**Kick-off: sub-micro 9 g digital servo**

We sell model aircraft and spares online and need our own sub-micro digital position servo for small control surfaces. Plan for 200,000 a year, a shop price near $15 and a factory cost below $4. Servos travel in thin padded bags. Most returns in this class are stripped gears, torn leads and units broken while the customer fits the arm.

Performance
- 0.069 N m, and 500 degrees/s unloaded, on 4.8 to 6 V. The receiver can spare 0.5 A per servo.
- Standard 1 to 2 ms pulse: at least 40 degrees each way, and at least 80 on extended pulses. A command past the end must not wreck it.
- A jammed surface for 10 s must neither strip nor burn it.

Fit
- Airframe pocket 23.5 x 12.5 mm with a lead notch at one end; fixing screws of 2 mm on 28.2 mm centres.
- At most 18 mm below the mounting face, and 36 mm high overall with an arm fitted.
- At most 10 g with its lead.
- Output spline: 40 teeth, 4.8 mm over the tips, so that arms our customers own will fit. Include one arm that takes 0.8 mm pushrod wire at least 12 mm from the axis.
- Receiver plug: three ways at 2.54 mm for 0.64 mm square pins. Lead at least 130 mm long.

Handling
- A thumb pushing an arm on: 50 N along the output.
- A 20 N pull on the lead must not reach the electrical joints.
- 1 m drops in its bag.
- Dry-weather flying only.

Print
- A brand mark of at least 14 x 8 mm on one side.
- A compliance notice needs 700 mm² and must stay with the servo.

Processes and suppliers are open.

# The design

**What the surface asks of the output**

With a pushrod 14 mm from the axis, 0.069 N m gives 0.069 / 0.014 = 4.9 N. A customer may also use an inner hole at 6 mm, where the same torque gives 11.5 N of side load. The other cases are the 50 N thumb, a jam at full drive, and a pull on the lead.

The speed is an unloaded figure, so torque and speed need not come together. That permits a very small motor.

**Motor and ratio together**

I choose a brushed motor of 16 ohm and 2.56 mN m/A, which runs at 20,000 rpm unloaded on 6 V. With about 0.4 ohm in bridge and lead it stalls at 6 / 16.4 = 0.37 A. The winding itself therefore keeps the stall current under 0.5 A and limits what the gears must bear in a steady jam. A sudden one adds the spinning rotor's energy, a peak still to be worked out.

The low supply sets the ratio. I take 66% gear efficiency, an estimate still to be tested.
- Torque: at 4.8 V the motor gives (0.293 − 0.04) x 2.56 = 0.65 mN m, so the ratio must be at least 0.069 / (0.00065 x 0.66) = 161.
- Speed: about 15,500 rpm at 4.8 V against 83 rpm at the output allows at most 186.

Four stages of 9:41, 12:45, 10:35 and 8:24 give 179.

**Fitting it between walls 9.9 mm apart**

A 12 mm case with 1.05 mm walls leaves 9.9 mm inside.

| Choice | Taken | Alternative | Why it loses |
|---|---|---|---|
| Motor | Flat can, 10 x 8 x 12 mm, upright | Round 10 mm can | Wider than the 9.9 mm room |
| Gear axes | Wheels stacked alternately on two shafts 5.72 mm apart | A further shaft | Adds about 5.7 mm; only 0.2 mm is left beyond the motor |
| Stages | Four | Three, the last still 3:1 | The others need 7.7:1; 70 teeth x 0.2 = 14 mm across |
| Gears and output bearing | Nylon, plain sleeve | Metal gears, ball bearing | Stronger, but dearer and heavier |
| Case | Deep tub and cover, gear deck inside | Deck as a third outer storey | A second outer seam to keep flush |

The $4 aim decides the fourth row. It also asks for moulds without slides.

**Two shafts carry four gears**

Gears 1 and 3 turn on a 1.2 mm steel pin. Gear 2 turns on the 1.5 mm shaft of the potentiometer, and the output gear is pressed on that shaft's flat, so the sensor reads the output directly. Overlapping wheels are 0.35 mm apart.

The last mesh carries the most: 0.098 N m at stall on a 4.29 mm radius is 23 N, over a 3.9 mm face. I estimate 29 MPa in the teeth at rated torque and 41 MPa at stall, against about 45 MPa at which moist nylon yields. Better gear efficiency raises the load: at 73%, stall gives 41 x 73 / 66 = 45 MPa. So the last pair needs a wider face or stronger material, or the controller a lower stall current.

The output runs in a sleeve of the cover, 1.8 mm long beyond its chamfer, and low down in a bore of the acetal deck. In a jam a pushrod in the inner hole pulls 0.098 / 0.006 = 16 N. That puts about 24 N on the sleeve and the last mesh adds about 15 N: 39 / (5.2 x 1.8) = 4 MPa.

**The thumb must miss the sensor**

A push on the spline goes from the output gear to the end of gear 2, into a boss of the deck, and through ribs to the case. The smallest contact is about 3.2 mm², so 50 N gives 16 MPa. The potentiometer's shaft floats 0.2 mm each way, more than the gears' 0.15 mm, so its body takes no thrust.

**Ends of travel**

A lug on the output gear meets two faces in the turret at 92 degrees each way. The potentiometer is linear over 220 degrees, so it covers all 184. The contact is 0.8 mm high and 0.85 mm wide. At stall it bears 0.098 / 0.0041 = 24 N, or 35 MPa, which is high for ABS. The controller must stop short of it.

**Lead and electronics**

The lead's slot is open at the case's rim, so the mould draws straight. A tongue of the deck fills it and squeezes the 1 mm ribbon into 0.85 mm, with two staggered ridges. At 0.37 A, 0.3 m of 28 AWG copper out and back loses about 0.02 V, so thin cores suffice.

The board lies under the potentiometer, on two pegs of the deck and the sensor's three pins. Two wires go to the motor. No wire crosses a moving joint. After 2 s of stall the controller cuts the drive to 60%: 0.22² x 16 = 0.77 W in the winding, after 0.37² x 16 = 2.2 W. How hot that makes it in 10 s isn't worked out yet.

In a reversal at full speed the back-EMF adds to the supply, and full drive would take (6 + 5.4) / 16.4 = 0.7 A for a moment. The controller must therefore ramp the drive through each reversal, which isn't in the model yet. The ramp starts at 40%, which takes (2.4 + 5.4) / 16.4 = 0.48 A, and reaches full drive only once the potentiometer shows a third of full speed, where (6 + 1.8) / 16.4 is again 0.48 A. This makes reversals a little slower.

**Pieces at 200,000 a year**

| Piece | Material | Process | What that asks of the shape |
|---|---|---|---|
| Bottom case, top cover | ABS | Injection moulded | 0.5 degree draft, no undercuts |
| Gear deck | Acetal | Injection moulded | Windows above the latches, so that they draw |
| Motor pinion, three compound gears, output gear | PA6 | Injection moulded | Rounded roots; gate marks on the compound gears sunk in web recesses |
| Horn | PA6 | Injection moulded | Parted at its top face |
| Board | FR4 | Etched, placed, soldered | 8.8 x 9 x 0.8 mm |
| Two labels, flag | PET film | Die-cut | Flat blanks |
| Motor, potentiometer, pin, screws, lead, plug | – | Bought | – |

The bores' 0.03 mm play is less than plain moulding scatters. The steel for the running fits is lapped after first shots, and each lot is gauged. That costs tooling time but saves metal bushes.

**Turned over once, then closed**

1. Press the pinion on the motor and the pin into the deck; push motor and potentiometer in from below.
2. Grease and stack the gears, press on the output gear, fit the cover.
3. Turn the work over. Fit the board with its wires already on, solder in the open, and press the ribbon into the tongue's fork.
4. Lower the bottom case and drive four 1 x 20 mm screws from below.
5. Stick on the labels and fold the flag round the lead.

The horn is packed loose. A dropped bag then can't hammer the gears through the arm, and the customer chooses its angle. Four screws open the servo, but reaching the gears for repair isn't worth the labour at this price.

**Check against the brief**

| Target | Verdict |
|---|---|
| 0.069 N m | To be tested; estimated stall 0.098 at 6 V, 0.077 at 4.8 V |
| 500 degrees/s unloaded | To be tested; estimated 520 at 4.8 V without the gears' drag. If that takes over 3%, the ratio must come down toward 161 |
| 0.5 A | Met at stall: 0.37 A. Missed in a reversal at full speed: 0.7 A until the controller gets its ramp, then an estimated 0.48 A, to be tested |
| 40 and 80 degrees each way | To be tested: the controller sets the angle for each pulse; the stops allow 92 |
| Command past the end; 10 s jam | Open: teeth, travel limit and winding heat must be settled first, then tested |
| Pocket and fixing screws | Met: 23 x 12.1 mm with label; 2.4 mm holes at 28.2 mm |
| 18 mm below, 36 mm overall | Met: 16.3 and 32.6 mm |
| 10 g | To be weighed: about 9.5 g by estimate, with the lead but without the arm |
| Spline and arm | Met: 40 teeth, 4.8 mm; outer hole of 1 mm at 14 mm |
| Plug and lead | Met: 2.54 mm pitch, about 160 mm |
| 50 N thumb, 20 N pull, 1 m drop | To be tested |
| Dry-weather use | Met, without seals |
| Brand mark, notice | Met: 16.4 x 9.8 mm; flag over 850 mm² |
| $4 | Not costed; nylon gears, plain bearings and slide-free moulds serve it |

I accept the first two of these weak spots; the third stays open:
- Backlash is about 2 degrees by estimate, or 0.5 mm at the outer hole.
- Moving against full torque on 6 V, the output slows to about 200 degrees/s, and on 4.8 V to about 50, so that is for short strokes.
- The teeth have little margin at stall and won't stand endless reversing at full torque. Their life under flight loads must be calculated before the last pair is released.

design.py (build123d, millimetres) builds the pieces and their assembly, and ends with product, the parts list, where each made piece names the folder of its shop programs. Its other words: bodies: what moves as one, the first standing still; joins: how the copies of a body hold; joints: a tree, each at 0 in the pose drawn; flexible: thin and springy; stops: copies that meet at the end of a range; couples: gears, screws, belts and cables; cables: drawn only; order: each copy with the way it comes from, and how far; show: about six seconds of the product at work; set: formed after fitting; beside: lies by the product; yearly: how many are made in a year; spec: the ratings, loads, sizes and flows of such a product; drives: what moves each axis; tolerances: datums, sizes and fits that matter, by piece. Part 1 of 2:

FILE: design.py
"""Sub-micro 9 g digital servo with its lead, plug, horn and horn screw."""
from math import acos, atan, cos, degrees, pi, radians, sin, tan

from build123d import *


# Case. x runs toward the turret and the lead, z up the output shaft.
LENGTH, WIDTH = 23, 12
WALL = 1.05
DRAFT = 0.5
CORNER_R, COVER_CORNER_R = 0.8, 0.6
INNER_R, ROOM_CORNER_R = 0.3, 0.5
SEAM_Z, SEAM_BREAK = 16.3, 0.08
TAB_TOP, COVER_TOP, TURRET_TOP = 18.7, 23.4, 27.5
TAB_SPAN, TAB_HOLE_PITCH, TAB_HOLE_D, TAB_SLOT = 32.6, 28.2, 2.4, 1.4
TAB_POCKET, TAB_POCKET_DEPTH, TAB_POCKET_PITCH = (3.5, 2.6), 1.2, (26.8, 7.1)
SHOULDER_R, EDGE_R, TAB_BLEND = 1, 0.2, 0.2
TURRET_D, LOBE_D, LOBE_BLEND = 11.6, 6.2, 0.5
PIP_D, PIP_H = 2.3, 0.2
LEAD_IN, EASE = 0.3, 0.1  # chamfers that guide a piece in; small breaks and gaps

# Case screws, from below through the four corners
SCREW_PITCH_X, SCREW_PITCH_Y = 19.8, 8.8  # far enough in for a wall of 0.9 outside them
SCREW_D, SCREW_L, SCREW_HEAD_D, SCREW_HEAD_H = 1, 20, 1.7, 0.5
SCREW_CLEAR_D, SCREW_PILOT_D, SCREW_PILOT_TOP = 1.1, 0.8, 21.2
BOSS_D, FOOT_BOSS_D = 2.64, 3.7
GUIDE_OFFSET = 1.15  # from each screw to the two ribs beside it
NOTCH_R, NOTCH_H = 0.95, 0.6

# Gear deck, the hidden middle case: it is the pilot between bottom case and top cover
DECK_Z, WELL_Z, DECK_TOP, DECK_PLAY = 15, 16.2, 17, 0.04  # underside, floor of the gear well, rim
RIM_W, RIM_GAP = 0.9, 5.4  # the rim is open beside the first wheel
POCKET_H, POCKET_WALL, BRIDGE_W = 3, 0.85, 4.4
CHEEK_REACH = 2.8  # from the motor's axis toward the end wall
GATE_PAD_D, GATE_PAD_X = 1.8, -8.7
MIDDLE_RIB_X = -0.45
PRESS = 0.99  # a moulded bore that grips metal is 1% under its size
LATCH_W, LATCH_T, LATCH_SLIT, BARB, BARB_H = 2.4, 0.9, 1, 0.4, 0.8
RUNNING = 0.03  # play of the gears and the deck's bearing on their shafts

# Gear train: (module, teeth, profile shift, addendum, dedendum); 179 : 1 in four stages.
# The nylon pieces have these sizes once they are conditioned to room air.
PRESSURE_ANGLE, ROOT_ROUNDING = 20, 0.3  # the rounding reaches so many modules up the flank
WHEEL_THINNING, CENTRE_PLAY = 0.005, 0.02  # together 0.02 of backlash; with the bores' play, about 2 degrees at the output
MOTOR_PINION, WHEEL_1 = (0.2, 9, 0.35, 1, 1.2), (0.2, 41, -0.35, 1.05, 1.25)
PINION_1, WHEEL_2 = (0.2, 12, 0.2, 1.1, 1.25), (0.2, 45, -0.2, 1, 1.35)
PINION_2, WHEEL_3 = (0.25, 10, 0.3, 1.05, 1.15), (0.25, 35, 0, 1, 1.25)
PINION_3, OUTPUT_WHEEL = (0.35, 8, 0.35, 1, 1.2), (0.35, 24, -0.05, 1.05, 1.2)
OUTPUT_X = 5.6
PIN_X = OUTPUT_X - WHEEL_2[0] * (WHEEL_2[1] + PINION_1[1]) / 2 - CENTRE_PLAY
MOTOR_X = PIN_X - WHEEL_1[0] * (WHEEL_1[1] + MOTOR_PINION[1]) / 2 - CENTRE_PLAY
FACE_1, FACE_2, FACE_3, OUTPUT_FACE = 0.7, 1, 2, 3.9
WHEEL_GAP, END_PLAY = 0.35, 0.15  # between wheels that overlap; of each stack of gears
ROOM = 0.2  # left by the motor, board and potentiometer shaft
THRUST_H = 0.1  # ring on a gear's upper end
GEAR_1_Z = 16.5  # the gears' undersides
GEAR_2_Z = GEAR_1_Z + FACE_1 + WHEEL_GAP
GEAR_3_Z = GEAR_2_Z + FACE_2 + WHEEL_GAP
OUTPUT_Z = GEAR_3_Z + FACE_3 + WHEEL_GAP
STACK_TOP = OUTPUT_Z + OUTPUT_FACE + THRUST_H
GEAR_CEILING = STACK_TOP + END_PLAY
WEB_RECESS, RECESS_1, RECESS_2, RECESS_3 = (3.4, 7), 0.2, 0.3, 0.7  # inside and outside diameter, and depths; the gate mark lies in it
PINION_HUB_D, PINION_HUB_H, PINION_FACE = 3.2, 0.6, 1.3  # the hub is captive under the first wheel
PINION_Z = GEAR_1_Z - ROOM - PINION_HUB_H
PIN_D, PIN_L, PIN_BOSS_D = 1.2, 12, 2.4

# Output shaft, its two bearings and its stop
SHAFT_TOP = 30
JOURNAL_D, JOURNAL_TOP, JOURNAL_PLAY = 5.2, 27.9, 0.06
BEARING_D, DECK_BEARING_D, COLLAR_D = 7, 3.2, 6.4  # sleeves in the turret and on the deck; the gear's thrust ring
SPLINE_TEETH, SPLINE_D, SPLINE_DEPTH = 40, 4.8, 0.15
SPLINE_CHAMFER = (0.25, 0.4)  # across and along
OUTPUT_RECESS = (3.4, 5.6, 2)  # inside and outside diameter, depth
TRAVEL = 92  # each way from neutral
LUG_R, LUG_ANGLE, STOP_W = 4.5, 3 * 360 / OUTPUT_WHEEL[1], 2
SEAT_ROUND, SEAT_PINCH = 2, 0.03  # the seat is round at its mouth, and pinches the flat beyond, so that it has no play

# Motor: flat can 10 x 8 x 12
MOTOR_D, MOTOR_FLATS, MOTOR_L = 10, 8, 12
MOTOR_CAN, MOTOR_CAP_L = 0.4, 2
MOTOR_BOSS_D, MOTOR_BOSS_H, MOTOR_SHAFT_D, MOTOR_SHAFT_L = 4, 0.5, 1, 2.6
MOTOR_FLAT = 0.15  # on the shaft
ARMATURE_D, ARMATURE_L, AIR_GAP = 6.4, 6, 0.2
MOTOR_TAG_PITCH, TAG_W, TAG_T, TAG_L = 6.4, 0.8, 0.2, 1.4
MOTOR_FOOT = DECK_Z - MOTOR_L
FOOT_BOSS_TOP = MOTOR_FOOT - ROOM  # two of the case's screw bosses reach under the motor; the screws must not clamp it
MOTOR_OHMS = 16

# Potentiometer
POT_D, POT_SHAFT_D, POT_FLAT, POT_PLAY = 8, 1.5, 0.3, 0.06
POT_SHAFT_TOP, POT_RIVET_D, POT_ROTOR_D = 25.4, 2.2, 3.8
POT_PEG_D, POT_PEG_R, POT_PEG_H, PEG_PINCH = 1, 2.9, 0.8, 0.04
POT_PIN_X, POT_PIN_PITCH, POT_PIN_W, POT_PIN_L = 2.45, 1.5, 0.5, 3.7

# Board, with the places of its holes; it is soldered on the potentiometer's pins
BOARD_L, BOARD_W, BOARD_T = 8.8, 9, 0.8
BOARD_X, BOARD_Z, BOARD_CORNER = 4.75, 8.8, 1.8
LEAD_HOLE_X, LEAD_HOLE_PITCH, LEAD_HOLE_D = -3.3, 1.4, 0.6
MOTOR_HOLES, WIRE_HOLE_D, POT_HOLE_D = [(-1.45, -3.5), (1.95, -3.5)], 0.5, 0.75
POST_X, POST_PITCH, POST_D = -3.2, 6.6, 1.6
PEG_D, PEG_L, PEG_HOLE_D = 0.9, 1.2, 1
WIRE_D, WIRE_BEND, WIRE_LANE = 0.6, 2.2, -2.3
RIB_T, RIB_H, LEDGE_X = 0.95, 0.7, 2.6

# Horn and its screw
HORN_HUB_D, HORN_H, HORN_ARM_T, HORN_ARM_L, HORN_TIP_D = 7, 4.3, 1.4, 14.6, 3.6
HORN_WEB, HORN_RECESS_D, HORN_HOLE_D = 1, 4.8, 2.2
SPLINE_GRIP = 0.02  # the socket is so much tight all round
ROD_HOLE_D, ROD_HOLE_R, ROD_HOLE_PITCH, ROD_HOLES = 1, 14, 2, 5
HORN_AT, HORN_HEADING = (12, -17.3), 2
HORN_SCREW_D, HORN_SCREW_L, HORN_SCREW_POINT = 2, 4, 0.8
FLANGE_D, FLANGE_T, HORN_HEAD_D, HORN_HEAD_H = 4.4, 0.4, 3.4, 1.6
CROSS_SPAN, CROSS_ARM, CROSS_CORE = 2.5, 0.6, 1.2
HORN_PILOT_D, HORN_PILOT_DEPTH = 1.6, 3.8
HORN_SCREW_AT = (-11.7, -17.2)

# Labels
FILM, ADHESIVE, LABEL_R = 0.1, 0.02, 0.5
SIDE_LABEL, SIDE_LABEL_Z = (16.4, 9.8), 10.9
TOP_LABEL, TOP_LABEL_X = (6.6, 10), -7
FLAG_L, FLAG_W, FLAG_RAMP = 45, 10, 35
FLAG_AT, FLAG_TURN = (-50, 10.2), (-27, -28, 27)  # heading, pitch, roll

# Plug: JR pattern, three sockets at 2.54 for 0.64 square pins
PLUG_PITCH, PLUG_L = 2.54, 14.5
PLUG_GRIP, PLUG_NOSE, PLUG_KEY = (5, 8, 3), (7.7, 2.6), 0.5
PLUG_RIB_L, PLUG_RIB_W, PLUG_BEAD_D, PLUG_RIB_H = 3, 0.7, 1.1, 0.2
CONTACT_W, CONTACT_L, CONTACT_X, PLUG_MOUTH = 1.7, 11.5, 2, 1
PLUG_AT, PLUG_TURN = (-57.9, -6.55), (-121, 24, 12)  # heading, pitch, roll

# Lead: flat ribbon of three cores; points of the middle core, and the ribbon's twist there
CORE_D = 1
LEAD_Z, LEAD_BEND = 3.8, 4  # where it leaves the case; its bend under the board
# It lies in an open slot of the end wall, clamped on a saddle by a tongue of the deck
CLAMP_X, CLAMP_GAP, CLAMP_RIDGE = 9.65, 0.85, (0.5, 0.15)
SADDLE_Z, TONGUE_Z, SADDLE_W = LEAD_Z - CLAMP_GAP / 2, LEAD_Z + CLAMP_GAP / 2, 2.7
SLOT_W, SLOT_TAPER, TONGUE_PLAY = 3.1, 3, 0.05
TONGUE_FLANGE_W, FORK_X, FORK_L, FORK_FLARE = 5.2, 9.35, 1.2, 5
LEAD_WAY = [(17.2, 2.5, 4, 25), (18.6, 8.5, 6, 40), (15.5, 19, 10, 45), (15.3, 27.2, 13.7, 50), (12.6, 33.2, 18.4, 68),
            (5.9, 39.2, 24.6, 85), (-2.9, 42.6, 29.9, 97), (-12.9, 44.5, 32.9, 104), (-22, 44.1, 33.9, 111),
            (-30.3, 42.6, 33.6, 116), (-37.1, 38.9, 32, 116), (-41.7, 34.9, 30.2, 118), (-44.7, 29.2, 28.8, 121),
            (-47, 21.8, 27.8, 136)]
LEAD_SPLIT, LEAD_SPLIT_PITCH = (-54.2, -1.7, 14.8, 160), 1.4

ON_FLOOR = (Align.CENTER, Align.CENTER, Align.MIN)
HANGING = (Align.CENTER, Align.CENTER, Align.MAX)


def level(z):
    return Plane.XY.offset(z)


def drawn_in(height):
    """How far a drafted wall leans in over that height."""
    return height * tan(radians(DRAFT))


def is_wheel(gear):
    return gear not in (MOTOR_PINION, PINION_1, PINION_2, PINION_3)


def tip_radius(gear):
    module, teeth, shift, addendum, _ = gear
    return module * (teeth / 2 + shift + addendum)


def root_radius(gear):
    module, teeth, shift, _, dedendum = gear
    return module * (teeth / 2 + shift - dedendum)


def toothed(gear, z, mate):
    """Involute teeth with fully rounded roots. A pinion turns a tooth toward its mate's side, a wheel a gap."""
    module, teeth, shift, *_ = gear
    involute = lambda angle: tan(angle) - angle
    alpha, step = radians(PRESSURE_ANGLE), 360 / teeth
    base, tip, root = module * teeth / 2 * cos(alpha), tip_radius(gear), root_radius(gear)
    foot = max(base, root + ROOT_ROUNDING * module)
    thickness = pi / 2 + 2 * shift * tan(alpha) - is_wheel(gear) * WHEEL_THINNING / module
    half = lambda r: degrees(thickness / teeth + involute(alpha) - involute(acos(base / r)))
    at = lambda r, angle: (r * cos(radians(angle)), r * sin(radians(angle)))
    flank = [foot + part * (tip - foot) for part in (0, 0.15, 0.4, 0.7, 1)]
    with BuildSketch(level(z)) as outline:
        with BuildLine():
            for k in range(teeth):
                middle = mate + (k + is_wheel(gear) / 2) * step
                Spline(*[at(r, middle - half(r)) for r in flank])
                Line(at(tip, middle - half(tip)), at(tip, middle + half(tip)))
                Spline(*[at(r, middle + half(r)) for r in flank[::-1]])
                ThreePointArc(at(foot, middle + half(foot)), at(root, middle + step / 2), at(foot, middle + step - half(foot)))
        make_face()
    return outline.sketch


def splined(d, z):
    """The serration of the output shaft and the horn, d over its tips."""
    step = 360 / SPLINE_TEETH
    tooth = [(d / 2 - SPLINE_DEPTH, -0.4), (d / 2, -0.1), (d / 2, 0.1), (d / 2 - SPLINE_DEPTH, 0.4)]
    with BuildSketch(level(z)) as outline:
        Polygon(*[(r * cos(radians((k + part) * step)), r * sin(radians((k + part) * step)))
                  for k in range(SPLINE_TEETH) for r, part in tooth], align=None)
    return outline.sketch


def flatted(d, flat, z):
    """A shaft's end with a flat of that depth toward -x."""
    with BuildSketch(level(z)) as outline:
        Circle(d / 2)
        with Locations((flat - d / 2, 0)):
            Rectangle(d, d, align=(Align.MAX, Align.CENTER), mode=Mode.SUBTRACT)
    return outline.sketch


def motor_outline(z, grow=0, x=0):
    with BuildSketch(level(z)) as outline:
        with Locations((x, 0)):
            Circle(MOTOR_D / 2 + grow)
            Rectangle(2 * MOTOR_D, MOTOR_FLATS + 2 * grow, mode=Mode.INTERSECT)
    return outline.sketch


def crossed(span, arm, z):
    """A screw's cross recess at the top of its head."""
    with BuildSketch(level(z)) as outline:
        Rectangle(span, arm)
        Rectangle(arm, span)
    return outline.sketch


def corner_notches(r, z):
    """Four notches round the case screws, open toward the corners."""
    with BuildSketch(level(z)) as outline:
        with GridLocations(SCREW_PITCH_X + 2 * r, SCREW_PITCH_Y + 2 * r, 2, 2):
            RectangleRounded(4 * r, 4 * r, r)
    return outline.sketch


def side_ribs(xs, top, height=RIB_H):
    """The tops of ribs that stand on both long walls of the bottom case."""
    with BuildSketch(level(top)) as outline:
        with Locations([(x, 0) for x in xs]):
            Rectangle(RIB_T, WIDTH - WALL)
        Rectangle(LENGTH, WIDTH - 2 * WALL - 2 * height, mode=Mode.SUBTRACT)
    return outline.sketch


def lead_in(d, z, way, flare=LEAD_IN / 2):
    """The section that chamfers the mouth at z of a bore that runs from there up (1) or down (-1)."""
    with BuildSketch(Plane.XZ) as outline:
        Polygon((0, z), (d / 2 + flare, z), (d / 2, z + way * LEAD_IN), (0, z + way * LEAD_IN), align=None)
    return outline.sketch


def lead_slot(bottom, top, play=0):
    """The lead's slot in the end wall from bottom to top, seen along x, less play on each side."""
    half = lambda z: SLOT_W / 2 - play + (z - SADDLE_Z) * tan(radians(SLOT_TAPER))
    with BuildSketch(Plane.YZ.offset(CLAMP_X)) as outline:
        Polygon((-half(bottom), bottom), (half(bottom), bottom), (half(top), top), (-half(top), top), align=None)
    return outline.sketch


def clamp_ridge(x, z, way):
    """The section of a ridge that bites the lead's insulation, from z upward (1) or downward (-1)."""
    wide, high = CLAMP_RIDGE
    with BuildSketch(Plane.XZ) as outline:
        Polygon((x - wide / 2, z), (x + wide / 2, z), (x + wide / 4, z + way * high), (x - wide / 4, z + way * high), align=None)
    return outline.sketch


def make_bottom_case():
    with BuildPart() as case:
        with BuildSketch(level(SEAM_Z)):
            RectangleRounded(LENGTH, WIDTH, CORNER_R)
        extrude(amount=-SEAM_Z, taper=DRAFT)
        fillet(case.edges().group_by(Axis.Z)[0], EDGE_R)
        chamfer(case.edges().group_by(Axis.Z)[-1], SEAM_BREAK)
        with BuildSketch(level(SEAM_Z)):
            RectangleRounded(LENGTH - 2 * WALL, WIDTH - 2 * WALL, ROOM_CORNER_R)
        extrude(amount=WALL - SEAM_Z, taper=DRAFT, mode=Mode.SUBTRACT)
        fillet(case.edges().filter_by_position(Axis.Z, WALL - EASE, WALL + EASE), INNER_R)
        # Bosses over the screw heads
        with BuildPart():
            with GridLocations(SCREW_PITCH_X, SCREW_PITCH_Y, 2, 2):
                with Locations((0, 0, FOOT_BOSS_TOP)):
                    Cylinder(FOOT_BOSS_D / 2, FOOT_BOSS_TOP - NOTCH_H, align=HANGING)
            Box(LENGTH - WALL, WIDTH - WALL, SEAM_Z, align=ON_FLOOR, mode=Mode.INTERSECT)
        # Ribs that carry the deck: two beside each screw, and a middle pair
        guide_x = SCREW_PITCH_X / 2 - GUIDE_OFFSET
        extrude(side_ribs((-guide_x, MIDDLE_RIB_X, guide_x), DECK_Z), amount=WALL - DECK_Z, taper=-DRAFT)
        with BuildSketch(level(DECK_Z)):
            with GridLocations(0, SCREW_PITCH_Y - 2 * GUIDE_OFFSET, 1, 2):
                Rectangle(LENGTH - WALL, RIB_T)
            Rectangle(LENGTH - 2 * WALL - 2 * RIB_H, WIDTH, mode=Mode.SUBTRACT)
        extrude(amount=WALL - DECK_Z, taper=-DRAFT)
        # Ledges that keep the board on its pegs, and the seat under the motor
        extrude(side_ribs([LEDGE_X], BOARD_Z - ROOM, RIB_T), amount=WALL - BOARD_Z + ROOM, taper=-DRAFT)
        extrude(side_ribs([MOTOR_X], MOTOR_FOOT - ROOM, 2 * RIB_T), amount=WALL - MOTOR_FOOT + ROOM, taper=-DRAFT)
        # Slot for the lead, open at the rim, and the saddle at its foot
        extrude(lead_slot(SADDLE_Z, SEAM_Z), amount=2 * WALL, mode=Mode.SUBTRACT)
        with BuildSketch(level(SADDLE_Z)):
            with Locations((CLAMP_X, 0)):
                Rectangle((LENGTH - WALL) / 2 - CLAMP_X, SADDLE_W, align=(Align.MIN, Align.CENTER))
        extrude(amount=WALL - SADDLE_Z, taper=-DRAFT)
        extrude(clamp_ridge(CLAMP_X + CLAMP_RIDGE[0], SADDLE_Z, 1), amount=SADDLE_W / 2, both=True)
        # Notches for the screw heads, and the screws' ways
        extrude(corner_notches(NOTCH_R, 0), amount=NOTCH_H, mode=Mode.SUBTRACT)
        with GridLocations(SCREW_PITCH_X, SCREW_PITCH_Y, 2, 2):
            Cone(SCREW_CLEAR_D / 2, SCREW_CLEAR_D / 2 + drawn_in(SEAM_Z), SEAM_Z, align=ON_FLOOR, mode=Mode.SUBTRACT)
    return case.part


def make_top_cover():
    ceiling, turret_ceiling = COVER_TOP - WALL, TURRET_TOP - WALL
    with BuildPart() as cover:
        with BuildSketch(level(SEAM_Z)):
            RectangleRounded(LENGTH, WIDTH, COVER_CORNER_R)
        extrude(amount=COVER_TOP - SEAM_Z, taper=DRAFT)
        # Round shoulder over the motor end
        with BuildSketch(Plane.XZ) as side:
            with Locations((drawn_in(COVER_TOP - SEAM_Z) - LENGTH / 2 - EDGE_R / 2, COVER_TOP)):
                Rectangle(2 * LENGTH, COVER_TOP, align=(Align.MIN, Align.MAX))
            fillet(side.vertices().group_by(Axis.Y)[-1].sort_by(Axis.X)[0], SHOULDER_R)
        extrude(amount=WIDTH, both=True, mode=Mode.INTERSECT)
        fillet([e for e in cover.edges() if e.bounding_box().min.Z > COVER_TOP - SHOULDER_R and e.length < LENGTH
                and not (e.geom_type == GeomType.LINE and abs(e.center().Y) < WALL and e.center().X < 0)], EDGE_R)
        # Mounting tabs, with rounded upper edges and a blend at their roots
        with BuildPart() as tabs:
            with BuildSketch(level(SEAM_Z)):
                RectangleRounded(TAB_SPAN, WIDTH, CORNER_R)
            extrude(amount=TAB_TOP - SEAM_Z, taper=DRAFT)
            with BuildSketch(level(SEAM_Z)):
                with GridLocations(TAB_HOLE_PITCH, 0, 2, 1):
                    Circle(TAB_HOLE_D / 2)
                with GridLocations(TAB_SPAN, 0, 2, 1):
                    Rectangle(TAB_SPAN - TAB_HOLE_PITCH, TAB_SLOT)
            extrude(amount=TAB_TOP - SEAM_Z, mode=Mode.SUBTRACT)
            fillet(tabs.edges().group_by(Axis.Z)[-1], EDGE_R)
        with BuildSketch(Plane.XZ):
            blend_span = LENGTH - 2 * drawn_in(TAB_TOP - SEAM_Z) + 2 * TAB_BLEND
            with Locations((0, TAB_TOP)):
                Rectangle(blend_span, TAB_BLEND, align=(Align.CENTER, Align.MIN))
            with Locations([(end * blend_span / 2, TAB_TOP + TAB_BLEND) for end in (-1, 1)]):
                Circle(TAB_BLEND + drawn_in(TAB_BLEND), mode=Mode.SUBTRACT)
        extrude(amount=WIDTH / 2 - CORNER_R, both=True)
        with BuildSketch(level(SEAM_Z)):
            with GridLocations(*TAB_POCKET_PITCH, 2, 2):
                RectangleRounded(*TAB_POCKET, CORNER_R)
        extrude(amount=TAB_POCKET_DEPTH, taper=2 * DRAFT, mode=Mode.SUBTRACT)
        # Turret over the output gear, lobe and pip over the gear pin
        with BuildPart() as turret:
            for x, d in ((OUTPUT_X, TURRET_D), (PIN_X, LOBE_D)):
                with Locations((x, 0, ceiling)):
                    Cone(d / 2, d / 2 - 2 * drawn_in(TURRET_TOP - ceiling), TURRET_TOP - ceiling, align=ON_FLOOR)
            fillet([e for e in turret.edges() if e.geom_type not in (GeomType.CIRCLE, GeomType.LINE)], LOBE_BLEND)
            fillet(turret.edges().group_by(Axis.Z)[-1], EDGE_R)
            with Locations((PIN_X, 0, TURRET_TOP)):
                Cone(PIP_D / 2, PIP_D / 2 - PIP_H / 2, PIP_H, align=ON_FLOOR)
            fillet(turret.edges().group_by(Axis.Z)[-1], EDGE_R)
        # Gear room, less the four screw bosses
        with BuildPart(mode=Mode.SUBTRACT) as room:
            with BuildSketch(level(SEAM_Z)):
                RectangleRounded(LENGTH - 2 * WALL, WIDTH - 2 * WALL, ROOM_CORNER_R)
            extrude(amount=ceiling - SEAM_Z, taper=DRAFT)
            fillet(room.edges().group_by(Axis.Z)[-1], INNER_R)
            with GridLocations(SCREW_PITCH_X, SCREW_PITCH_Y, 2, 2):
                with Locations((0, 0, DECK_TOP)):
                    Cone(BOSS_D / 2, BOSS_D / 2 + drawn_in(ceiling - DECK_TOP), ceiling - DECK_TOP, align=ON_FLOOR, mode=Mode.SUBTRACT)
            for x, d, top in ((OUTPUT_X, TURRET_D, turret_ceiling), (PIN_X, LOBE_D, GEAR_CEILING)):
                with Locations((x, 0, top)):
                    Cone(d / 2 - WALL + drawn_in(INNER_R), d / 2 - WALL - drawn_in(top - ceiling), top - ceiling + INNER_R, align=HANGING)
            fillet(room.edges().group_by(Axis.Z)[-1], INNER_R)
        # Sleeve round the output shaft, and two stops for the output gear's lug
        rib_from, rib_to = BEARING_D / 2 - WALL / 2, TURRET_D / 2 - WALL / 2
        with BuildSketch(level(GEAR_CEILING)):
            with Locations((OUTPUT_X, 0)):
                Circle(BEARING_D / 2)
            for side, align in ((1, Align.MIN), (-1, Align.MAX)):
                with Locations(Location((OUTPUT_X, 0), side * (TRAVEL + LUG_ANGLE / 2)) * Location((rib_from, 0))):
                    Rectangle(rib_to - rib_from, STOP_W, align=(Align.MIN, align))
        extrude(amount=turret_ceiling - GEAR_CEILING)
        # Upper plain bearing of the output shaft
        bore = (JOURNAL_D + JOURNAL_PLAY) / 2
        with Locations((OUTPUT_X, 0, GEAR_CEILING)):
            Cylinder(bore, TURRET_TOP - GEAR_CEILING, align=ON_FLOOR, mode=Mode.SUBTRACT)
            Cone(bore + EASE, bore, LEAD_IN, align=ON_FLOOR, mode=Mode.SUBTRACT)
        # Socket that the gear pin fills without play
        with Locations((PIN_X, 0, GEAR_CEILING)):
            Cylinder(PIN_D / 2, DECK_Z + PIN_L + END_PLAY - GEAR_CEILING, align=ON_FLOOR, mode=Mode.SUBTRACT)
            Cone(PIN_D / 2 + EASE, PIN_D / 2, LEAD_IN, align=ON_FLOOR, mode=Mode.SUBTRACT)
        # Pilot holes of the case screws
        with GridLocations(SCREW_PITCH_X, SCREW_PITCH_Y, 2, 2):
            with Locations((0, 0, DECK_TOP)):
                Cylinder(SCREW_PILOT_D / 2, SCREW_PILOT_TOP - DECK_TOP, align=ON_FLOOR, mode=Mode.SUBTRACT)
                Cone(SCREW_D / 2, SCREW_PILOT_D / 2, LEAD_IN, align=ON_FLOOR, mode=Mode.SUBTRACT)
    return cover.part


def make_middle_case():
    long, wide = LENGTH - 2 * WALL - 2 * DECK_PLAY, WIDTH - 2 * WALL - 2 * DECK_PLAY
    pot_r, catch, lean = (POT_D + DECK_PLAY / 2) / 2, DECK_Z - POCKET_H - EASE, drawn_in(POCKET_H + EASE)
    with BuildPart() as deck:
        with BuildSketch(level(DECK_Z)):
            Rectangle(long, wide)
        extrude(amount=DECK_TOP - DECK_Z)
        chamfer(deck.edges().group_by(Axis.Z)[-1], LEAD_IN, EASE, reference=deck.faces().sort_by(Axis.Z)[-1])
        # Gear well, between the rim and the four corners on which the cover bears
        with BuildSketch(level(WELL_Z)):
            Rectangle(long - 2 * RIM_W, wide - 2 * RIM_W)
            with GridLocations(SCREW_PITCH_X, SCREW_PITCH_Y, 2, 2):
                Circle(BOSS_D / 2 + ROOM, mode=Mode.SUBTRACT)
            with Locations((PIN_X, 0)):
                Rectangle(RIM_GAP, WIDTH)
        extrude(amount=DECK_TOP - WELL_Z, mode=Mode.SUBTRACT)
        extrude(corner_notches(SCREW_CLEAR_D / 2 + EASE, DECK_Z), amount=DECK_TOP - DECK_Z, mode=Mode.SUBTRACT)
        # Pockets: cheeks on the motor's flats, a ring round the potentiometer
        with BuildSketch(level(DECK_Z)):
            with Locations((MOTOR_X, 0)):
                Circle(MOTOR_D / 2 + POCKET_WALL)
            with Locations((OUTPUT_X, 0)):
                Circle(pot_r + POCKET_WALL)
            with Locations((MOTOR_X, 0)):
                Rectangle(OUTPUT_X - MOTOR_X, BRIDGE_W, align=(Align.MIN, Align.CENTER))
            with Locations((MOTOR_X - CHEEK_REACH, 0)):
                Rectangle(long / 2 - DECK_PLAY - MOTOR_X + CHEEK_REACH, MOTOR_FLATS + 2 * POCKET_WALL,
                          align=(Align.MIN, Align.CENTER), mode=Mode.INTERSECT)
        extrude(amount=-POCKET_H)
        # Two posts seat the board, and their pegs locate it
        board_top = BOARD_Z + BOARD_T
        with Locations([(BOARD_X + x, y, board_top) for x, y in PEG_HOLES]):
            Cone(POST_D / 2, POST_D / 2 + drawn_in(DECK_Z - board_top), DECK_Z - board_top, align=ON_FLOOR)
            Cylinder(PEG_D / 2, PEG_L - LEAD_IN, align=HANGING)
            with Locations((0, 0, -PEG_L)):
                Cone(PEG_D / 2 - EASE, PEG_D / 2, LEAD_IN, align=ON_FLOOR)
        # Tongue: it fills the lead's slot flush, and its foot clamps the lead
        with BuildPart():
            extrude(lead_slot(TONGUE_Z, DECK_Z, TONGUE_PLAY), amount=2 * WALL)
            extrude(faces().sort_by(Axis.Z)[-1], amount=SEAM_Z - TONGUE_PLAY - DECK_Z)
            with BuildSketch(Plane.XZ):
                outside = lambda z: (LENGTH / 2 - drawn_in(SEAM_Z - z), z)
                Polygon((CLAMP_X + drawn_in(DECK_Z - TONGUE_Z), TONGUE_Z), outside(TONGUE_Z), outside(DECK_Z), (outside(DECK_Z)[0], SEAM_Z),
                        (long / 2 - RIM_W / 2, SEAM_Z), (long / 2 - RIM_W / 2, DECK_Z), (CLAMP_X, DECK_Z), align=None)
            extrude(amount=WIDTH, both=True, mode=Mode.INTERSECT)
            chamfer(edges().filter_by(Axis.Y).group_by(Axis.Z)[0], EASE)
            extrude(clamp_ridge(LENGTH / 2 - WALL + CLAMP_RIDGE[0] / 2, TONGUE_Z, -1), amount=SADDLE_W / 2, both=True)
        # Its flange bears behind the wall against a pull, and ends in a fork that holds the ribbon while the case is shut
        with BuildPart():
            with BuildSketch(level(DECK_Z)):
                with Locations((FORK_X, 0)):
                    Rectangle(long / 2 - FORK_X, TONGUE_FLANGE_W, align=(Align.MIN, Align.CENTER))
                    Rectangle(2 * (CLAMP_X - FORK_X), SADDLE_W, mode=Mode.SUBTRACT)
            extrude(amount=TONGUE_Z - FORK_L - DECK_Z, taper=DRAFT)
            with BuildSketch(Plane.YZ.offset(FORK_X)):
                with Locations((0, TONGUE_Z + EASE)):
                    Trapezoid(3 * CORE_D + 2 * EASE, FORK_L + EASE, 90 - FORK_FLARE, align=(Align.CENTER, Align.MAX))
            extrude(amount=2 * WALL, mode=Mode.SUBTRACT)
        extrude(motor_outline(DECK_Z, x=MOTOR_X), amount=-POCKET_H, mode=Mode.SUBTRACT)
        with Locations((OUTPUT_X, 0, DECK_Z)):
            Cylinder(pot_r, POCKET_H, align=HANGING, mode=Mode.SUBTRACT)
        # Lower bearing of the output: the potentiometer's shaft runs in it, and its end takes the thrust through the second gear
        with BuildSketch(level(WELL_Z)):
            with Locations((OUTPUT_X, 0)):
                Circle(DECK_BEARING_D / 2)
            with Locations((PIN_X, 0)):
                Circle(tip_radius(WHEEL_1) + ROOM, mode=Mode.SUBTRACT)
        extrude(amount=GEAR_2_Z - WELL_Z)
        bore = (POT_SHAFT_D + RUNNING) / 2
        with Locations((OUTPUT_X, 0, DECK_Z)):
            Cylinder(bore, GEAR_2_Z - DECK_Z, align=ON_FLOOR, mode=Mode.SUBTRACT)
            Cone(bore + LEAD_IN / 2, bore, LEAD_IN, align=ON_FLOOR, mode=Mode.SUBTRACT)
        # The potentiometer's peg is tight in its hole, so that its body can't rock
        with Locations((OUTPUT_X + POT_PEG_R, 0, DECK_Z)):
            Cone(POT_PEG_D / 2 + EASE, (POT_PEG_D - PEG_PINCH) / 2, LEAD_IN, align=ON_FLOOR, mode=Mode.SUBTRACT)
            Cylinder((POT_PEG_D - PEG_PINCH) / 2, WELL_Z - DECK_Z, align=ON_FLOOR, mode=Mode.SUBTRACT)
        # Two latches clip the potentiometer in, and the case's walls then keep them shut; the windows above them let the mould draw
        with BuildSketch(level(DECK_Z)):
            with Locations((OUTPUT_X, 0)):
                Rectangle(LATCH_W + 2 * LATCH_SLIT, WIDTH)
        extrude(amount=-POCKET_H, mode=Mode.SUBTRACT)
        with BuildSketch(level(DECK_Z)):
            with Locations([(OUTPUT_X, side * (pot_r - LATCH_SLIT / 2)) for side in (1, -1)]):
                Rectangle(LATCH_W + LATCH_SLIT / 2, LATCH_SLIT + 2 * lean)
        extrude(amount=DECK_TOP - DECK_Z, mode=Mode.SUBTRACT)
        with BuildSketch(Plane.YZ.offset(OUTPUT_X)):
            tip = catch - BARB_H
            Polygon((pot_r + lean, DECK_Z), (pot_r, catch), (pot_r - BARB, catch), (pot_r - BARB, catch - LEAD_IN),
                    (pot_r + EASE, tip), (pot_r + LATCH_T - EASE, tip), (pot_r + LATCH_T - lean, DECK_Z), align=None)
            mirror(about=Plane.YZ)
        extrude(amount=LATCH_W / 2, both=True)
        # Pilot bore of the motor
        with Locations((MOTOR_X, 0, DECK_Z)):
            Cylinder(MOTOR_BOSS_D * PRESS / 2, DECK_TOP - DECK_Z, align=ON_FLOOR, mode=Mode.SUBTRACT)
            Cone(MOTOR_BOSS_D / 2 + EASE, MOTOR_BOSS_D * PRESS / 2, EASE, align=ON_FLOOR, mode=Mode.SUBTRACT)
        # Boss and socket of the gear pin, which stops on the bridge between the pockets
        with Locations((PIN_X, 0, GEAR_1_Z)):
            Cone(PIN_BOSS_D / 2 + EASE, PIN_BOSS_D / 2, GEAR_1_Z - WELL_Z, align=HANGING)
            Cylinder(PIN_D * PRESS / 2, GEAR_1_Z - DECK_Z, align=HANGING, mode=Mode.SUBTRACT)
            Cone(PIN_D * PRESS / 2, PIN_D / 2 + EASE, LEAD_IN, align=HANGING, mode=Mode.SUBTRACT)
        # Pad for the gate, clear of the gears and the walls
        with Locations((GATE_PAD_X, 0, WELL_Z)):
            Cylinder(GATE_PAD_D / 2, GEAR_2_Z - WELL_Z, align=ON_FLOOR)
    return deck.part


def compound_gear(wheel, face, pinion, height, shaft_d, mates, recess, ring=THRUST_H):
    """A wheel with its pinion above it; mates are the headings of the two gears that they mesh with."""
    bore = (shaft_d + RUNNING) / 2
    with BuildPart() as gear:
        extrude(toothed(wheel, 0, mates[0]), amount=face)
        extrude(toothed(pinion, face, mates[1]), amount=height - face - ring)
        if ring:
            with Locations((0, 0, height)):
                Cylinder(root_radius(pinion) - EASE / 2, ring, align=HANGING)
        with BuildSketch(Plane.XZ):
            with Locations((WEB_RECESS[0] / 2, 0)):
                Trapezoid((WEB_RECESS[1] - WEB_RECESS[0]) / 2, recess, 60, align=Align.MIN)
        revolve(axis=Axis.Z, mode=Mode.SUBTRACT)
        Cylinder(bore, height, align=ON_FLOOR, mode=Mode.SUBTRACT)
        revolve(lead_in(2 * bore, 0, 1, EASE), Axis.Z, mode=Mode.SUBTRACT)
    return gear.part


def make_first_gear():
    return compound_gear(WHEEL_1, FACE_1, PINION_1, GEAR_3_Z - GEAR_1_Z, PIN_D, (180, 0), RECESS_1)


def make_second_gear():  # the output gear rests on the whole end of its pinion
    return compound_gear(WHEEL_2, FACE_2, PINION_2, OUTPUT_Z - GEAR_2_Z, POT_SHAFT_D, (180, 180), RECESS_2, ring=0)


def make_third_gear():
    return compound_gear(WHEEL_3, FACE_3, PINION_3, STACK_TOP - GEAR_3_Z, PIN_D, (0, 0), RECESS_3)


def make_motor_pinion():
    with BuildPart() as pinion:
        Cylinder(PINION_HUB_D / 2, PINION_HUB_H, align=ON_FLOOR)
        extrude(toothed(MOTOR_PINION, PINION_HUB_H, 0), amount=PINION_FACE)
        extrude(flatted(MOTOR_SHAFT_D * PRESS, MOTOR_FLAT, 0), amount=PINION_HUB_H + PINION_FACE, mode=Mode.SUBTRACT)
        revolve(lead_in(MOTOR_SHAFT_D * PRESS, 0, 1), Axis.Z, mode=Mode.SUBTRACT)
    return pinion.part


def make_output_gear():
    lug_top, top, seat_r = TURRET_TOP - WALL - END_PLAY - EASE - OUTPUT_Z, SHAFT_TOP - OUTPUT_Z, POT_SHAFT_D * PRESS / 2
    with BuildPart() as gear:
        extrude(toothed(OUTPUT_WHEEL, 0, 180), amount=OUTPUT_FACE)
        Cylinder(COLLAR_D / 2, STACK_TOP - OUTPUT_Z, align=ON_FLOOR)
        Cylinder(JOURNAL_D / 2, JOURNAL_TOP - OUTPUT_Z, align=ON_FLOOR)
        chamfer(gear.edges().group_by(Axis.Z)[-1], EASE)
        extrude(splined(SPLINE_D, JOURNAL_TOP - OUTPUT_Z), amount=SHAFT_TOP - JOURNAL_TOP)
        # The teeth's ends taper into the horn
        with BuildSketch(Plane.XZ):
            across, along = SPLINE_CHAMFER
            Polygon((SPLINE_D / 2 - across, top), (SPLINE_D / 2 + across, top - 2 * along), (SPLINE_D / 2 + across, top), align=None)
        revolve(axis=Axis.Z, mode=Mode.SUBTRACT)
        with Locations((0, 0, top)):
            Cylinder(HORN_PILOT_D / 2, HORN_PILOT_DEPTH, align=HANGING, mode=Mode.SUBTRACT)
            Cone(HORN_PILOT_D / 2, HORN_SCREW_D / 2, LEAD_IN, align=HANGING, mode=Mode.SUBTRACT)
        # Stop lug; it stands in three tooth gaps that never come into mesh
        with BuildSketch(Plane.XZ.rotated((0, 0, -LUG_ANGLE / 2))):
            with Locations((BEARING_D / 2 + END_PLAY, 0)):
                Rectangle(LUG_R - BEARING_D / 2 - END_PLAY, lug_top, align=Align.MIN)
        revolve(axis=Axis.Z, revolution_arc=LUG_ANGLE)
        # Cored underside, and the seat on the potentiometer's flat
        with BuildSketch():
            Circle(OUTPUT_RECESS[1] / 2)
            Circle(OUTPUT_RECESS[0] / 2, mode=Mode.SUBTRACT)
        extrude(amount=OUTPUT_RECESS[2], mode=Mode.SUBTRACT)
        fillet(gear.edges().filter_by(GeomType.CIRCLE).filter_by_position(Axis.Z, OUTPUT_RECESS[2] - EASE, OUTPUT_RECESS[2] + EASE), INNER_R)
        extrude(flatted(2 * seat_r, POT_FLAT + SEAT_PINCH, 0), amount=POT_SHAFT_TOP - OUTPUT_Z, mode=Mode.SUBTRACT)
        Cylinder(seat_r, SEAT_ROUND, align=ON_FLOOR, mode=Mode.SUBTRACT)
        revolve(lead_in(2 * seat_r, 0, 1, EASE), Axis.Z, mode=Mode.SUBTRACT)
        with Locations((0, 0, SEAT_ROUND)):  # ramp onto the flat
            Cone(seat_r - EASE, seat_r - POT_FLAT - EASE, LEAD_IN, align=ON_FLOOR, mode=Mode.SUBTRACT)
    return gear.part


def make_horn():
    socket = SHAFT_TOP - JOURNAL_TOP
    lean = acos((HORN_HUB_D - HORN_TIP_D) / 2 / HORN_ARM_L)
    with BuildPart() as horn:
        with BuildSketch(level(HORN_H)):
            Circle(HORN_HUB_D / 2)
            with Locations((HORN_ARM_L, 0)):
                Circle(HORN_TIP_D / 2)
            Polygon(*[(x + d / 2 * cos(lean), side * d / 2 * sin(lean)) for x, d, side in
                      ((0, HORN_HUB_D, -1), (HORN_ARM_L, HORN_TIP_D, -1), (HORN_ARM_L, HORN_TIP_D, 1), (0, HORN_HUB_D, 1))], align=None)
        extrude(amount=-HORN_ARM_T)
        Cone(HORN_HUB_D / 2 - EASE, HORN_HUB_D / 2 - EASE / 2, HORN_H - HORN_ARM_T, align=ON_FLOOR)
        fillet(horn.edges().group_by(Axis.Z)[0], EDGE_R)
        extrude(splined(SPLINE_D - 2 * SPLINE_GRIP, 0), amount=socket, mode=Mode.SUBTRACT)
        Cone(SPLINE_D / 2 + EASE, SPLINE_D / 2 - LEAD_IN, LEAD_IN + EASE, align=ON_FLOOR, mode=Mode.SUBTRACT)
        Cylinder(HORN_HOLE_D / 2, HORN_H, align=ON_FLOOR, mode=Mode.SUBTRACT)
        with Locations((0, 0, HORN_H)):
            Cylinder(HORN_RECESS_D / 2, HORN_H - socket - HORN_WEB, align=HANGING, mode=Mode.SUBTRACT)
        with Locations([(ROD_HOLE_R - k * ROD_HOLE_PITCH, 0, HORN_H) for k in range(ROD_HOLES)]):
            Cylinder(ROD_HOLE_D / 2, HORN_ARM_T, align=HANGING, mode=Mode.SUBTRACT)
    return horn.part


def make_board():
    with BuildPart() as board:
        with BuildSketch():
            Polygon(*BOARD_OUTLINE, align=None)
            for places, d in ((LEAD_HOLES, LEAD_HOLE_D), (MOTOR_HOLES, WIRE_HOLE_D), (POT_HOLES, POT_HOLE_D), (PEG_HOLES, PEG_HOLE_D)):
                with Locations(places):
                    Circle(d / 2, mode=Mode.SUBTRACT)
        extrude(amount=BOARD_T)
    return board.part


def label(size):
    with BuildPart() as film:
        with BuildSketch():
            RectangleRounded(*size, LABEL_R)
        extrude(amount=FILM)
    return film.part


def make_side_label():
    return label(SIDE_LABEL)


def make_top_label():
    return label(TOP_LABEL)


def flag_folds():
    """The flag's middle line from its lower tip: (straight before the fold, the fold's angle, its radius), and the last straight."""
    fold_r, crease_r, ramp = (CORE_D + FILM) / 2 + ADHESIVE, 5 * FILM, radians(FLAG_RAMP)
    drop = 2 * fold_r - FILM - ADHESIVE
    slope = (drop - 2 * crease_r * (1 - cos(ramp))) / sin(ramp)
    sleeve = 2.5 * CORE_D
    tail = FLAG_L + CORE_D - sleeve - 2 * crease_r * sin(ramp) - slope * cos(ramp)
    return [(FLAG_L + CORE_D, 180, fold_r), (sleeve, FLAG_RAMP, crease_r), (slope, -FLAG_RAMP, crease_r)], tail


def make_flag():
    folds, tail = flag_folds()
    with BuildPart() as flag:
        with BuildSketch(Plane.XZ):
            with BuildLine():
                ends = []
                for out in (FILM / 2, -FILM / 2):
                    start = here = Vector(-FLAG_L, -folds[0][2] - out)
                    heading = Vector(1, 0)
                    for straight, angle, radius in folds:
                        run = Line(here, here + heading * straight)
                        fold = JernArc(run @ 1, heading, radius + (out if angle > 0 else -out), angle)
                        here, heading = fold @ 1, fold % 1
                    ends.append((start, Line(here, here + heading * tail) @ 1))
                for a, b in zip(*ends):
                    Line(a, b)
            make_face()
        extrude(amount=FLAG_W / 2, both=True)
    return flag.part


def make_motor_can():
    can_l = MOTOR_L - MOTOR_CAP_L
    with BuildPart() as can:
        extrude(motor_outline(0), amount=-can_l)
        fillet(can.edges().group_by(Axis.Z)[-1], LEAD_IN)
        Cylinder(MOTOR_BOSS_D / 2, MOTOR_BOSS_H, align=ON_FLOOR)
        chamfer(can.edges().group_by(Axis.Z)[-1], EASE)
        extrude(motor_outline(-MOTOR_CAN, -MOTOR_CAN), amount=-can_l, mode=Mode.SUBTRACT)
        # Two ferrite magnets in the round ends
        with BuildSketch(level(-(can_l - ARMATURE_L) / 2)):
            Circle(MOTOR_D / 2 - MOTOR_CAN / 2)
            Rectangle(MOTOR_D, ARMATURE_D - 2 * MOTOR_CAN, mode=Mode.INTERSECT)
            Circle(ARMATURE_D / 2 + AIR_GAP, mode=Mode.SUBTRACT)
        extrude(amount=-ARMATURE_L)
        Cylinder((MOTOR_SHAFT_D + DECK_PLAY) / 2, MOTOR_L, mode=Mode.SUBTRACT)
    return can.part


def make_motor_end_cap():
    with BuildPart() as cap:
        extrude(motor_outline(-MOTOR_L), amount=MOTOR_CAP_L)
        with Locations((0, 0, -MOTOR_L)):
            Cylinder(MOTOR_BOSS_D / 2 - MOTOR_CAN, MOTOR_BOSS_H, align=HANGING)
            Cylinder((MOTOR_SHAFT_D + DECK_PLAY) / 2, MOTOR_CAP_L, align=ON_FLOOR, mode=Mode.SUBTRACT)
            with GridLocations(MOTOR_TAG_PITCH, 0, 2, 1):
                Box(TAG_W, TAG_T, TAG_L, align=HANGING)
        with Locations((0, 0, MOTOR_CAP_L - MOTOR_L)):
            Cylinder(ARMATURE_D / 2, MOTOR_CAP_L / 2, align=HANGING, mode=Mode.SUBTRACT)
    return cap.part


def make_motor_rotor():
    stack_top, flat_from = -(MOTOR_L - MOTOR_CAP_L - ARMATURE_L) / 2, PINION_Z + LEAD_IN - DECK_Z
    with BuildPart() as rotor:
        with Locations((0, 0, flat_from)):
            Cylinder(MOTOR_SHAFT_D / 2, flat_from + MOTOR_L - EASE, align=HANGING)
        extrude(flatted(MOTOR_SHAFT_D, MOTOR_FLAT, flat_from), amount=MOTOR_SHAFT_L - flat_from)
        chamfer(rotor.edges().group_by(Axis.Z)[-1], EASE)
        # Three poles with their windings
        with BuildSketch(level(stack_top)):
            Circle(ARMATURE_D / 2)
            with PolarLocations(ARMATURE_D / 2, 3):
                Rectangle(ARMATURE_D / 2, TAG_W, mode=Mode.SUBTRACT)
        extrude(amount=-ARMATURE_L)
        with BuildSketch(level(stack_top - ARMATURE_L / 2)):
            with PolarLocations(ARMATURE_D / 4, 3, start_angle=60):
                RectangleRounded(ARMATURE_D / 4, ARMATURE_D / 3, MOTOR_CAN)
        extrude(amount=ARMATURE_L / 2 + TAG_W, both=True)
        # Commutator, and the thrust sleeve under the front bearing
        with Locations((0, 0, -MOTOR_CAN - EASE / 2)):
            Cylinder(MOTOR_SHAFT_D, MOTOR_L - MOTOR_CAP_L / 2 - MOTOR_CAN - EASE, align=HANGING)
    return rotor.part


def make_potentiometer_body():
    with BuildPart() as pot:
        Cylinder(POT_D / 2, POCKET_H, align=HANGING)
        chamfer(pot.edges().group_by(Axis.Z)[-1], LEAD_IN)
        with Locations((POT_PEG_R, 0)):
            Cylinder(POT_PEG_D / 2, POT_PEG_H, align=ON_FLOOR)
        with Locations((POT_PIN_X, 0, -POCKET_H)):
            with GridLocations(0, POT_PIN_PITCH, 1, 3):
                Box(TAG_T, POT_PIN_W, POT_PIN_L, align=HANGING)
        Cylinder(POT_ROTOR_D / 2 + ROOM, 2 * LEAD_IN + ROOM, align=HANGING, mode=Mode.SUBTRACT)
        Cylinder((POT_SHAFT_D + POT_PLAY) / 2, POCKET_H, align=HANGING, mode=Mode.SUBTRACT)
    return pot.part


def make_potentiometer_shaft():  # it floats on the wiper's spring further than the gears can, so the sensor takes no thrust
    flat_from = OUTPUT_Z + SEAT_ROUND - ROOM - DECK_Z
    with BuildPart() as shaft:
        Cylinder(POT_SHAFT_D / 2, flat_from, align=ON_FLOOR)
        extrude(flatted(POT_SHAFT_D, POT_FLAT, flat_from), amount=POT_SHAFT_TOP - DECK_Z - flat_from)
        chamfer(shaft.edges().group_by(Axis.Z)[-1], 2 * EASE)
        Cylinder(POT_SHAFT_D / 2, POCKET_H + ROOM, align=HANGING)
        with Locations((0, 0, -LEAD_IN)):
            Cylinder(POT_ROTOR_D / 2, LEAD_IN, align=HANGING)
        with Locations((0, 0, -POCKET_H - ROOM)):
            Cylinder(POT_RIVET_D / 2, LEAD_IN, align=HANGING)
    return shaft.part


def make_gear_pin():
    with BuildPart() as pin:
        Cylinder(PIN_D / 2, PIN_L, align=ON_FLOOR)
        chamfer(pin.edges().filter_by(GeomType.CIRCLE), PIN_D / 10)
    return pin.part


def make_case_screw():
    with BuildPart() as screw:
        Cylinder(SCREW_HEAD_D / 2, SCREW_HEAD_H, align=ON_FLOOR)
        fillet(screw.edges().group_by(Axis.Z)[-1], EDGE_R)
        Cylinder(SCREW_D / 2, SCREW_L, align=HANGING)
        chamfer(screw.edges().group_by(Axis.Z)[0], LEAD_IN)
        extrude(crossed(SCREW_D, SCREW_D / 4, SCREW_HEAD_H), amount=-SCREW_HEAD_H + EASE, mode=Mode.SUBTRACT)
    return screw.part


def make_horn_screw():
    with BuildPart() as screw:
        Cylinder(HORN_HEAD_D / 2, HORN_HEAD_H, align=ON_FLOOR)
        fillet(screw.edges().group_by(Axis.Z)[-1], HORN_HEAD_H / 2)
        Cylinder(FLANGE_D / 2, FLANGE_T, align=ON_FLOOR)
        Cylinder(HORN_SCREW_D / 2, HORN_SCREW_L - HORN_SCREW_POINT, align=HANGING)
        with Locations((0, 0, -HORN_SCREW_L)):
            Cone(HORN_SCREW_D / 4, HORN_SCREW_D / 2, HORN_SCREW_POINT, align=ON_FLOOR)
        with BuildPart(mode=Mode.SUBTRACT):
            extrude(crossed(HORN_HEAD_D, CROSS_ARM, HORN_HEAD_H), amount=-HORN_HEAD_H)
            with Locations((0, 0, HORN_HEAD_H)):
                Box(CROSS_CORE, CROSS_CORE, HORN_HEAD_H, rotation=(0, 0, 45), align=HANGING)
                Cone(HORN_SCREW_D / 4, CROSS_SPAN / 2, HORN_HEAD_H - FLANGE_T, align=HANGING, mode=Mode.INTERSECT)
    return screw.part

def make_plug_housing():
    from_rear = (Align.MIN, Align.CENTER, Align.CENTER)
    with BuildPart() as plug:
        Box(PLUG_L, *PLUG_NOSE, align=from_rear)
        chamfer(plug.edges().filter_by(Axis.X).group_by(Axis.Z)[0], PLUG_KEY)
        Box(*PLUG_GRIP, align=from_rear)
        fillet(plug.edges().filter_by(Axis.X).group_by(Axis.Z)[-1], EDGE_R)
        # Rounded rib on the grip, ending in a bead
        with BuildSketch(Plane.YZ):
            with Locations((0, PLUG_GRIP[2] / 2)):
                Ellipse(PLUG_RIB_W / 2, PLUG_RIB_H / 2)
        extrude(amount=PLUG_RIB_L)
        with Locations((PLUG_RIB_L, 0, PLUG_GRIP[2] / 2)):
            Cylinder(PLUG_BEAD_D / 2, PLUG_RIB_H, align=ON_FLOOR)
        fillet(plug.edges().group_by(Axis.Z)[-1], PLUG_RIB_H / 3)
        with GridLocations(0, PLUG_PITCH, 1, 3):
            Box(CONTACT_X + CONTACT_L, CONTACT_W, CONTACT_W, align=from_rear, mode=Mode.SUBTRACT)
            Box(PLUG_L, PLUG_MOUTH, PLUG_MOUTH, align=from_rear, mode=Mode.SUBTRACT)
            with Locations((PLUG_L - 2 * CONTACT_X, 0)):  # latch windows
                Box(CONTACT_X, PLUG_MOUTH, PLUG_NOSE[1], align=HANGING, mode=Mode.SUBTRACT)
    return plug.part


def make_plug_contact():
    with BuildPart() as contact:
        with BuildSketch(Plane.YZ):
            Circle(CORE_D / 2 + TAG_T)
        extrude(amount=CONTACT_L / 2)
        with BuildSketch(Plane.YZ.offset(CONTACT_L / 2)):
            Rectangle(CONTACT_W, CONTACT_W)
            Rectangle(PLUG_MOUTH - TAG_T, PLUG_MOUTH - TAG_T, mode=Mode.SUBTRACT)
        extrude(amount=CONTACT_L / 2)
        with BuildSketch(Plane.YZ):
            Circle(CORE_D / 2)
        extrude(amount=CONTACT_X, mode=Mode.SUBTRACT)
    return contact.part


def resting(at, turn, corners):
    heading, pitch, roll = turn
    turned = Rot(0, 0, heading) * Rot(0, pitch, 0) * Rot(roll, 0, 0)
    return Pos(*at, -min((turned * Pos(corner)).position.Z for corner in corners)) * turned


BOARD_OUTLINE = [(-BOARD_L / 2, -BOARD_W / 2), (BOARD_L / 2 - BOARD_CORNER, -BOARD_W / 2), (BOARD_L / 2, BOARD_CORNER - BOARD_W / 2),
                 (BOARD_L / 2, BOARD_W / 2 - BOARD_CORNER), (BOARD_L / 2 - BOARD_CORNER, BOARD_W / 2), (-BOARD_L / 2, BOARD_W / 2)]
LEAD_HOLES = [(LEAD_HOLE_X, k * LEAD_HOLE_PITCH) for k in (-1, 0, 1)]
POT_HOLES = [(OUTPUT_X + POT_PIN_X - BOARD_X, k * POT_PIN_PITCH) for k in (-1, 0, 1)]
PEG_HOLES = [(POST_X, side * POST_PITCH / 2) for side in (-1, 1)]
PLUG_PLACE = resting(PLUG_AT, PLUG_TURN, [(PLUG_L, -PLUG_NOSE[0] / 2 + PLUG_KEY, -PLUG_NOSE[1] / 2)])
FLAG_PLACE = resting(FLAG_AT, FLAG_TURN, [(-FLAG_L, -FLAG_W / 2, -CORE_D / 2 - FILM - ADHESIVE)])
HORN_SCREW_TILT = atan((FLANGE_D - HORN_SCREW_D) / 2 / (HORN_SCREW_L - HORN_SCREW_POINT))
HORN_SCREW_PLACE = Pos(*HORN_SCREW_AT, FLANGE_D / 2 * cos(HORN_SCREW_TILT)) * Rot(0, degrees(HORN_SCREW_TILT) - 90, 0)
SIDE_LABEL_PLACE = Pos(0, drawn_in(SEAM_Z - SIDE_LABEL_Z) - WIDTH / 2, SIDE_LABEL_Z) * Rot(90 + DRAFT, 0, 0)


def fixed(point, way):
    return ["case", [round(v, 3) for v in point], [round(v, 4) for v in Vector(way).normalized()]]


def lead_core(k):
    """A core of the lead from its hole in the board to its contact: -1 signal, 0 plus, 1 ground."""
    on = lambda place, x, y: (place * Pos(x, y, 0)).position
    along_flag, along_plug = on(FLAG_PLACE, 0, -1) - on(FLAG_PLACE, 0, 0), on(PLUG_PLACE, 1, 0) - on(PLUG_PLACE, 0, 0)
    outlet = Vector(LENGTH / 2 + WALL, 0, LEAD_Z)

    def across(row, before, after, pitch):
        way = (after - before).normalized()
        flat = way.cross(Vector(0, 0, 1)).normalized()
        return fixed(Vector(row[:3]) + (flat * cos(radians(row[3])) + flat.cross(way) * sin(radians(row[3]))) * k * pitch, way)

    middle = [outlet, *(Vector(row[:3]) for row in LEAD_WAY), on(FLAG_PLACE, 0, FLAG_W / 2)]
    return [fixed((BOARD_X + LEAD_HOLE_X, -k * LEAD_HOLE_PITCH, BOARD_Z), (0, 0, -1)),
            fixed((BOARD_X + LEAD_HOLE_X, -k * LEAD_HOLE_PITCH, LEAD_Z + LEAD_BEND), (0, 0, -1)),
            fixed((BOARD_X + LEAD_HOLE_X + LEAD_BEND, -k * CORE_D, LEAD_Z), (1, 0, 0)),
            fixed(outlet + Vector(0, -k * CORE_D, 0), (1, 0, 0)),
            *(across(row, before, after, CORE_D) for row, before, after in zip(LEAD_WAY, middle, middle[2:])),
            *(fixed(on(FLAG_PLACE, k * CORE_D, end * FLAG_W / 2), along_flag) for end in (1, -1)),
            across(LEAD_SPLIT, on(FLAG_PLACE, 0, -FLAG_W / 2), on(PLUG_PLACE, -CONTACT_X, 0), LEAD_SPLIT_PITCH),
            *(fixed(on(PLUG_PLACE, x, k * PLUG_PITCH), along_plug) for x in (0, 2 * CONTACT_X))]


def motor_wire(k):
    """From the motor's far (0) or near (1) tag along the floor, inside the seat ribs, and up into the board."""
    (x, y), low = MOTOR_HOLES[k], MOTOR_FOOT - TAG_L + WIRE_D / 3
    tag, rise = MOTOR_X + (2 * k - 1) * MOTOR_TAG_PITCH / 2, 2 * WIRE_BEND
    if k:
        along = [fixed((tag + TAG_W / 2, 0, low), (1, 0, 0)), fixed((BOARD_X + x - rise, y / 2, low), (1, -1, 0))]
    else:
        along = [fixed((tag, -TAG_T / 2, low), (0, -1, 0)), fixed((tag + WIRE_BEND, WIRE_LANE, low), (1, 0, 0)),
                 fixed((BOARD_X + x - rise, WIRE_LANE, low), (1, 0, 0))]
    return [*along, fixed((BOARD_X + x, y, low + rise), (0, 0, 1)), fixed((BOARD_X + x, y, BOARD_Z), (0, 0, 1))]


if __name__ == "__main__":
    case_screw, plug_contact = make_case_screw(), make_plug_contact()
    assembly = Compound(children=[
        Location() * make_bottom_case(),  # Bottom case-1
        Location() * make_middle_case(),  # Middle case-1
        Location() * make_top_cover(),  # Top cover-1
        *[Pos(0, 0, NOTCH_H) * corner * Rot(180, 0, 0) * case_screw for corner in GridLocations(SCREW_PITCH_X, SCREW_PITCH_Y, 2, 2)],  # Case screw
        Location((MOTOR_X, 0, DECK_Z)) * make_motor_can(),  # Motor can-1
        Location((MOTOR_X, 0, DECK_Z)) * make_motor_end_cap(),  # Motor end cap-1
        Location((MOTOR_X, 0, DECK_Z)) * make_motor_rotor(),  # Motor rotor-1
        Location((MOTOR_X, 0, PINION_Z)) * make_motor_pinion(),  # Motor pinion-1
        Location((PIN_X, 0, DECK_Z)) * make_gear_pin(),  # Gear pin-1
        Location((PIN_X, 0, GEAR_1_Z)) * make_first_gear(),  # First gear-1
        Location((OUTPUT_X, 0, GEAR_2_Z)) * make_second_gear(),  # Second gear-1
        Location((PIN_X, 0, GEAR_3_Z)) * make_third_gear(),  # Third gear-1
        Location((OUTPUT_X, 0, OUTPUT_Z)) * make_output_gear(),  # Output gear-1
        Location((OUTPUT_X, 0, DECK_Z)) * make_potentiometer_body(),  # Potentiometer body-1
        Location((OUTPUT_X, 0, DECK_Z)) * make_potentiometer_shaft(),  # Potentiometer shaft-1
        Location((BOARD_X, 0, BOARD_Z)) * make_board(),  # Board-1
        SIDE_LABEL_PLACE * make_side_label(),  # Side label-1
        Location((TOP_LABEL_X, 0, COVER_TOP)) * make_top_label(),  # Top label-1
        FLAG_PLACE * make_flag(),  # Flag-1
        PLUG_PLACE * make_plug_housing(),  # Plug housing-1
        *[PLUG_PLACE * Pos(CONTACT_X, k * PLUG_PITCH, 0) * plug_contact for k in (-1, 0, 1)],  # Plug contact
        Pos(*HORN_AT, HORN_H) * Rot(0, 0, HORN_HEADING) * Rot(0, 180, 0) * make_horn(),  # Horn-1
        HORN_SCREW_PLACE * make_horn_screw(),  # Horn screw-1
    ])

MOTOR = (f"brushed DC motor, flat can 10 x 8 x 12, 3-pole, D shaft, suppressed by a varistor ring, 6 V, {MOTOR_OHMS} ohm, 2.56 mN m/A, "
         "20000 rpm and 0.04 A unloaded, 0.375 A and 0.86 mN m at stall")
POTENTIOMETER = f"rotary potentiometer 5 kOhm linear over 220 degrees, 8 mm body, board pins, {POT_SHAFT_D} mm flatted brass shaft with {ROOM} of float each way"
GREASE = "plastic-safe synthetic grease with PTFE, NLGI 1, 0.05 g on all teeth, bores and thrust faces and on the output journal"
PLUG = "JR receiver plug for supply and signal, 3-way at 2.54 mm with crimp sockets, 3 A"
SLEEVE_BAND, JOURNAL_BAND, BORE_BAND = [-0.03, 0.06], [-0.05, 0.03], [-0.025, 0.04]  # at their limits they still leave the fits free
UP, DOWN = [0, 0, 1], [0, 0, -1]
CASE_SCREWS = [f"Case screw-{k}" for k in (1, 2, 3, 4)]
PLUG_PARTS = ["Plug housing-1", "Plug contact-1", "Plug contact-2", "Plug contact-3"]

product = {
    "name": "Sub-micro 9 g digital servo",
    "yearly": 200000,
    "grease": GREASE,
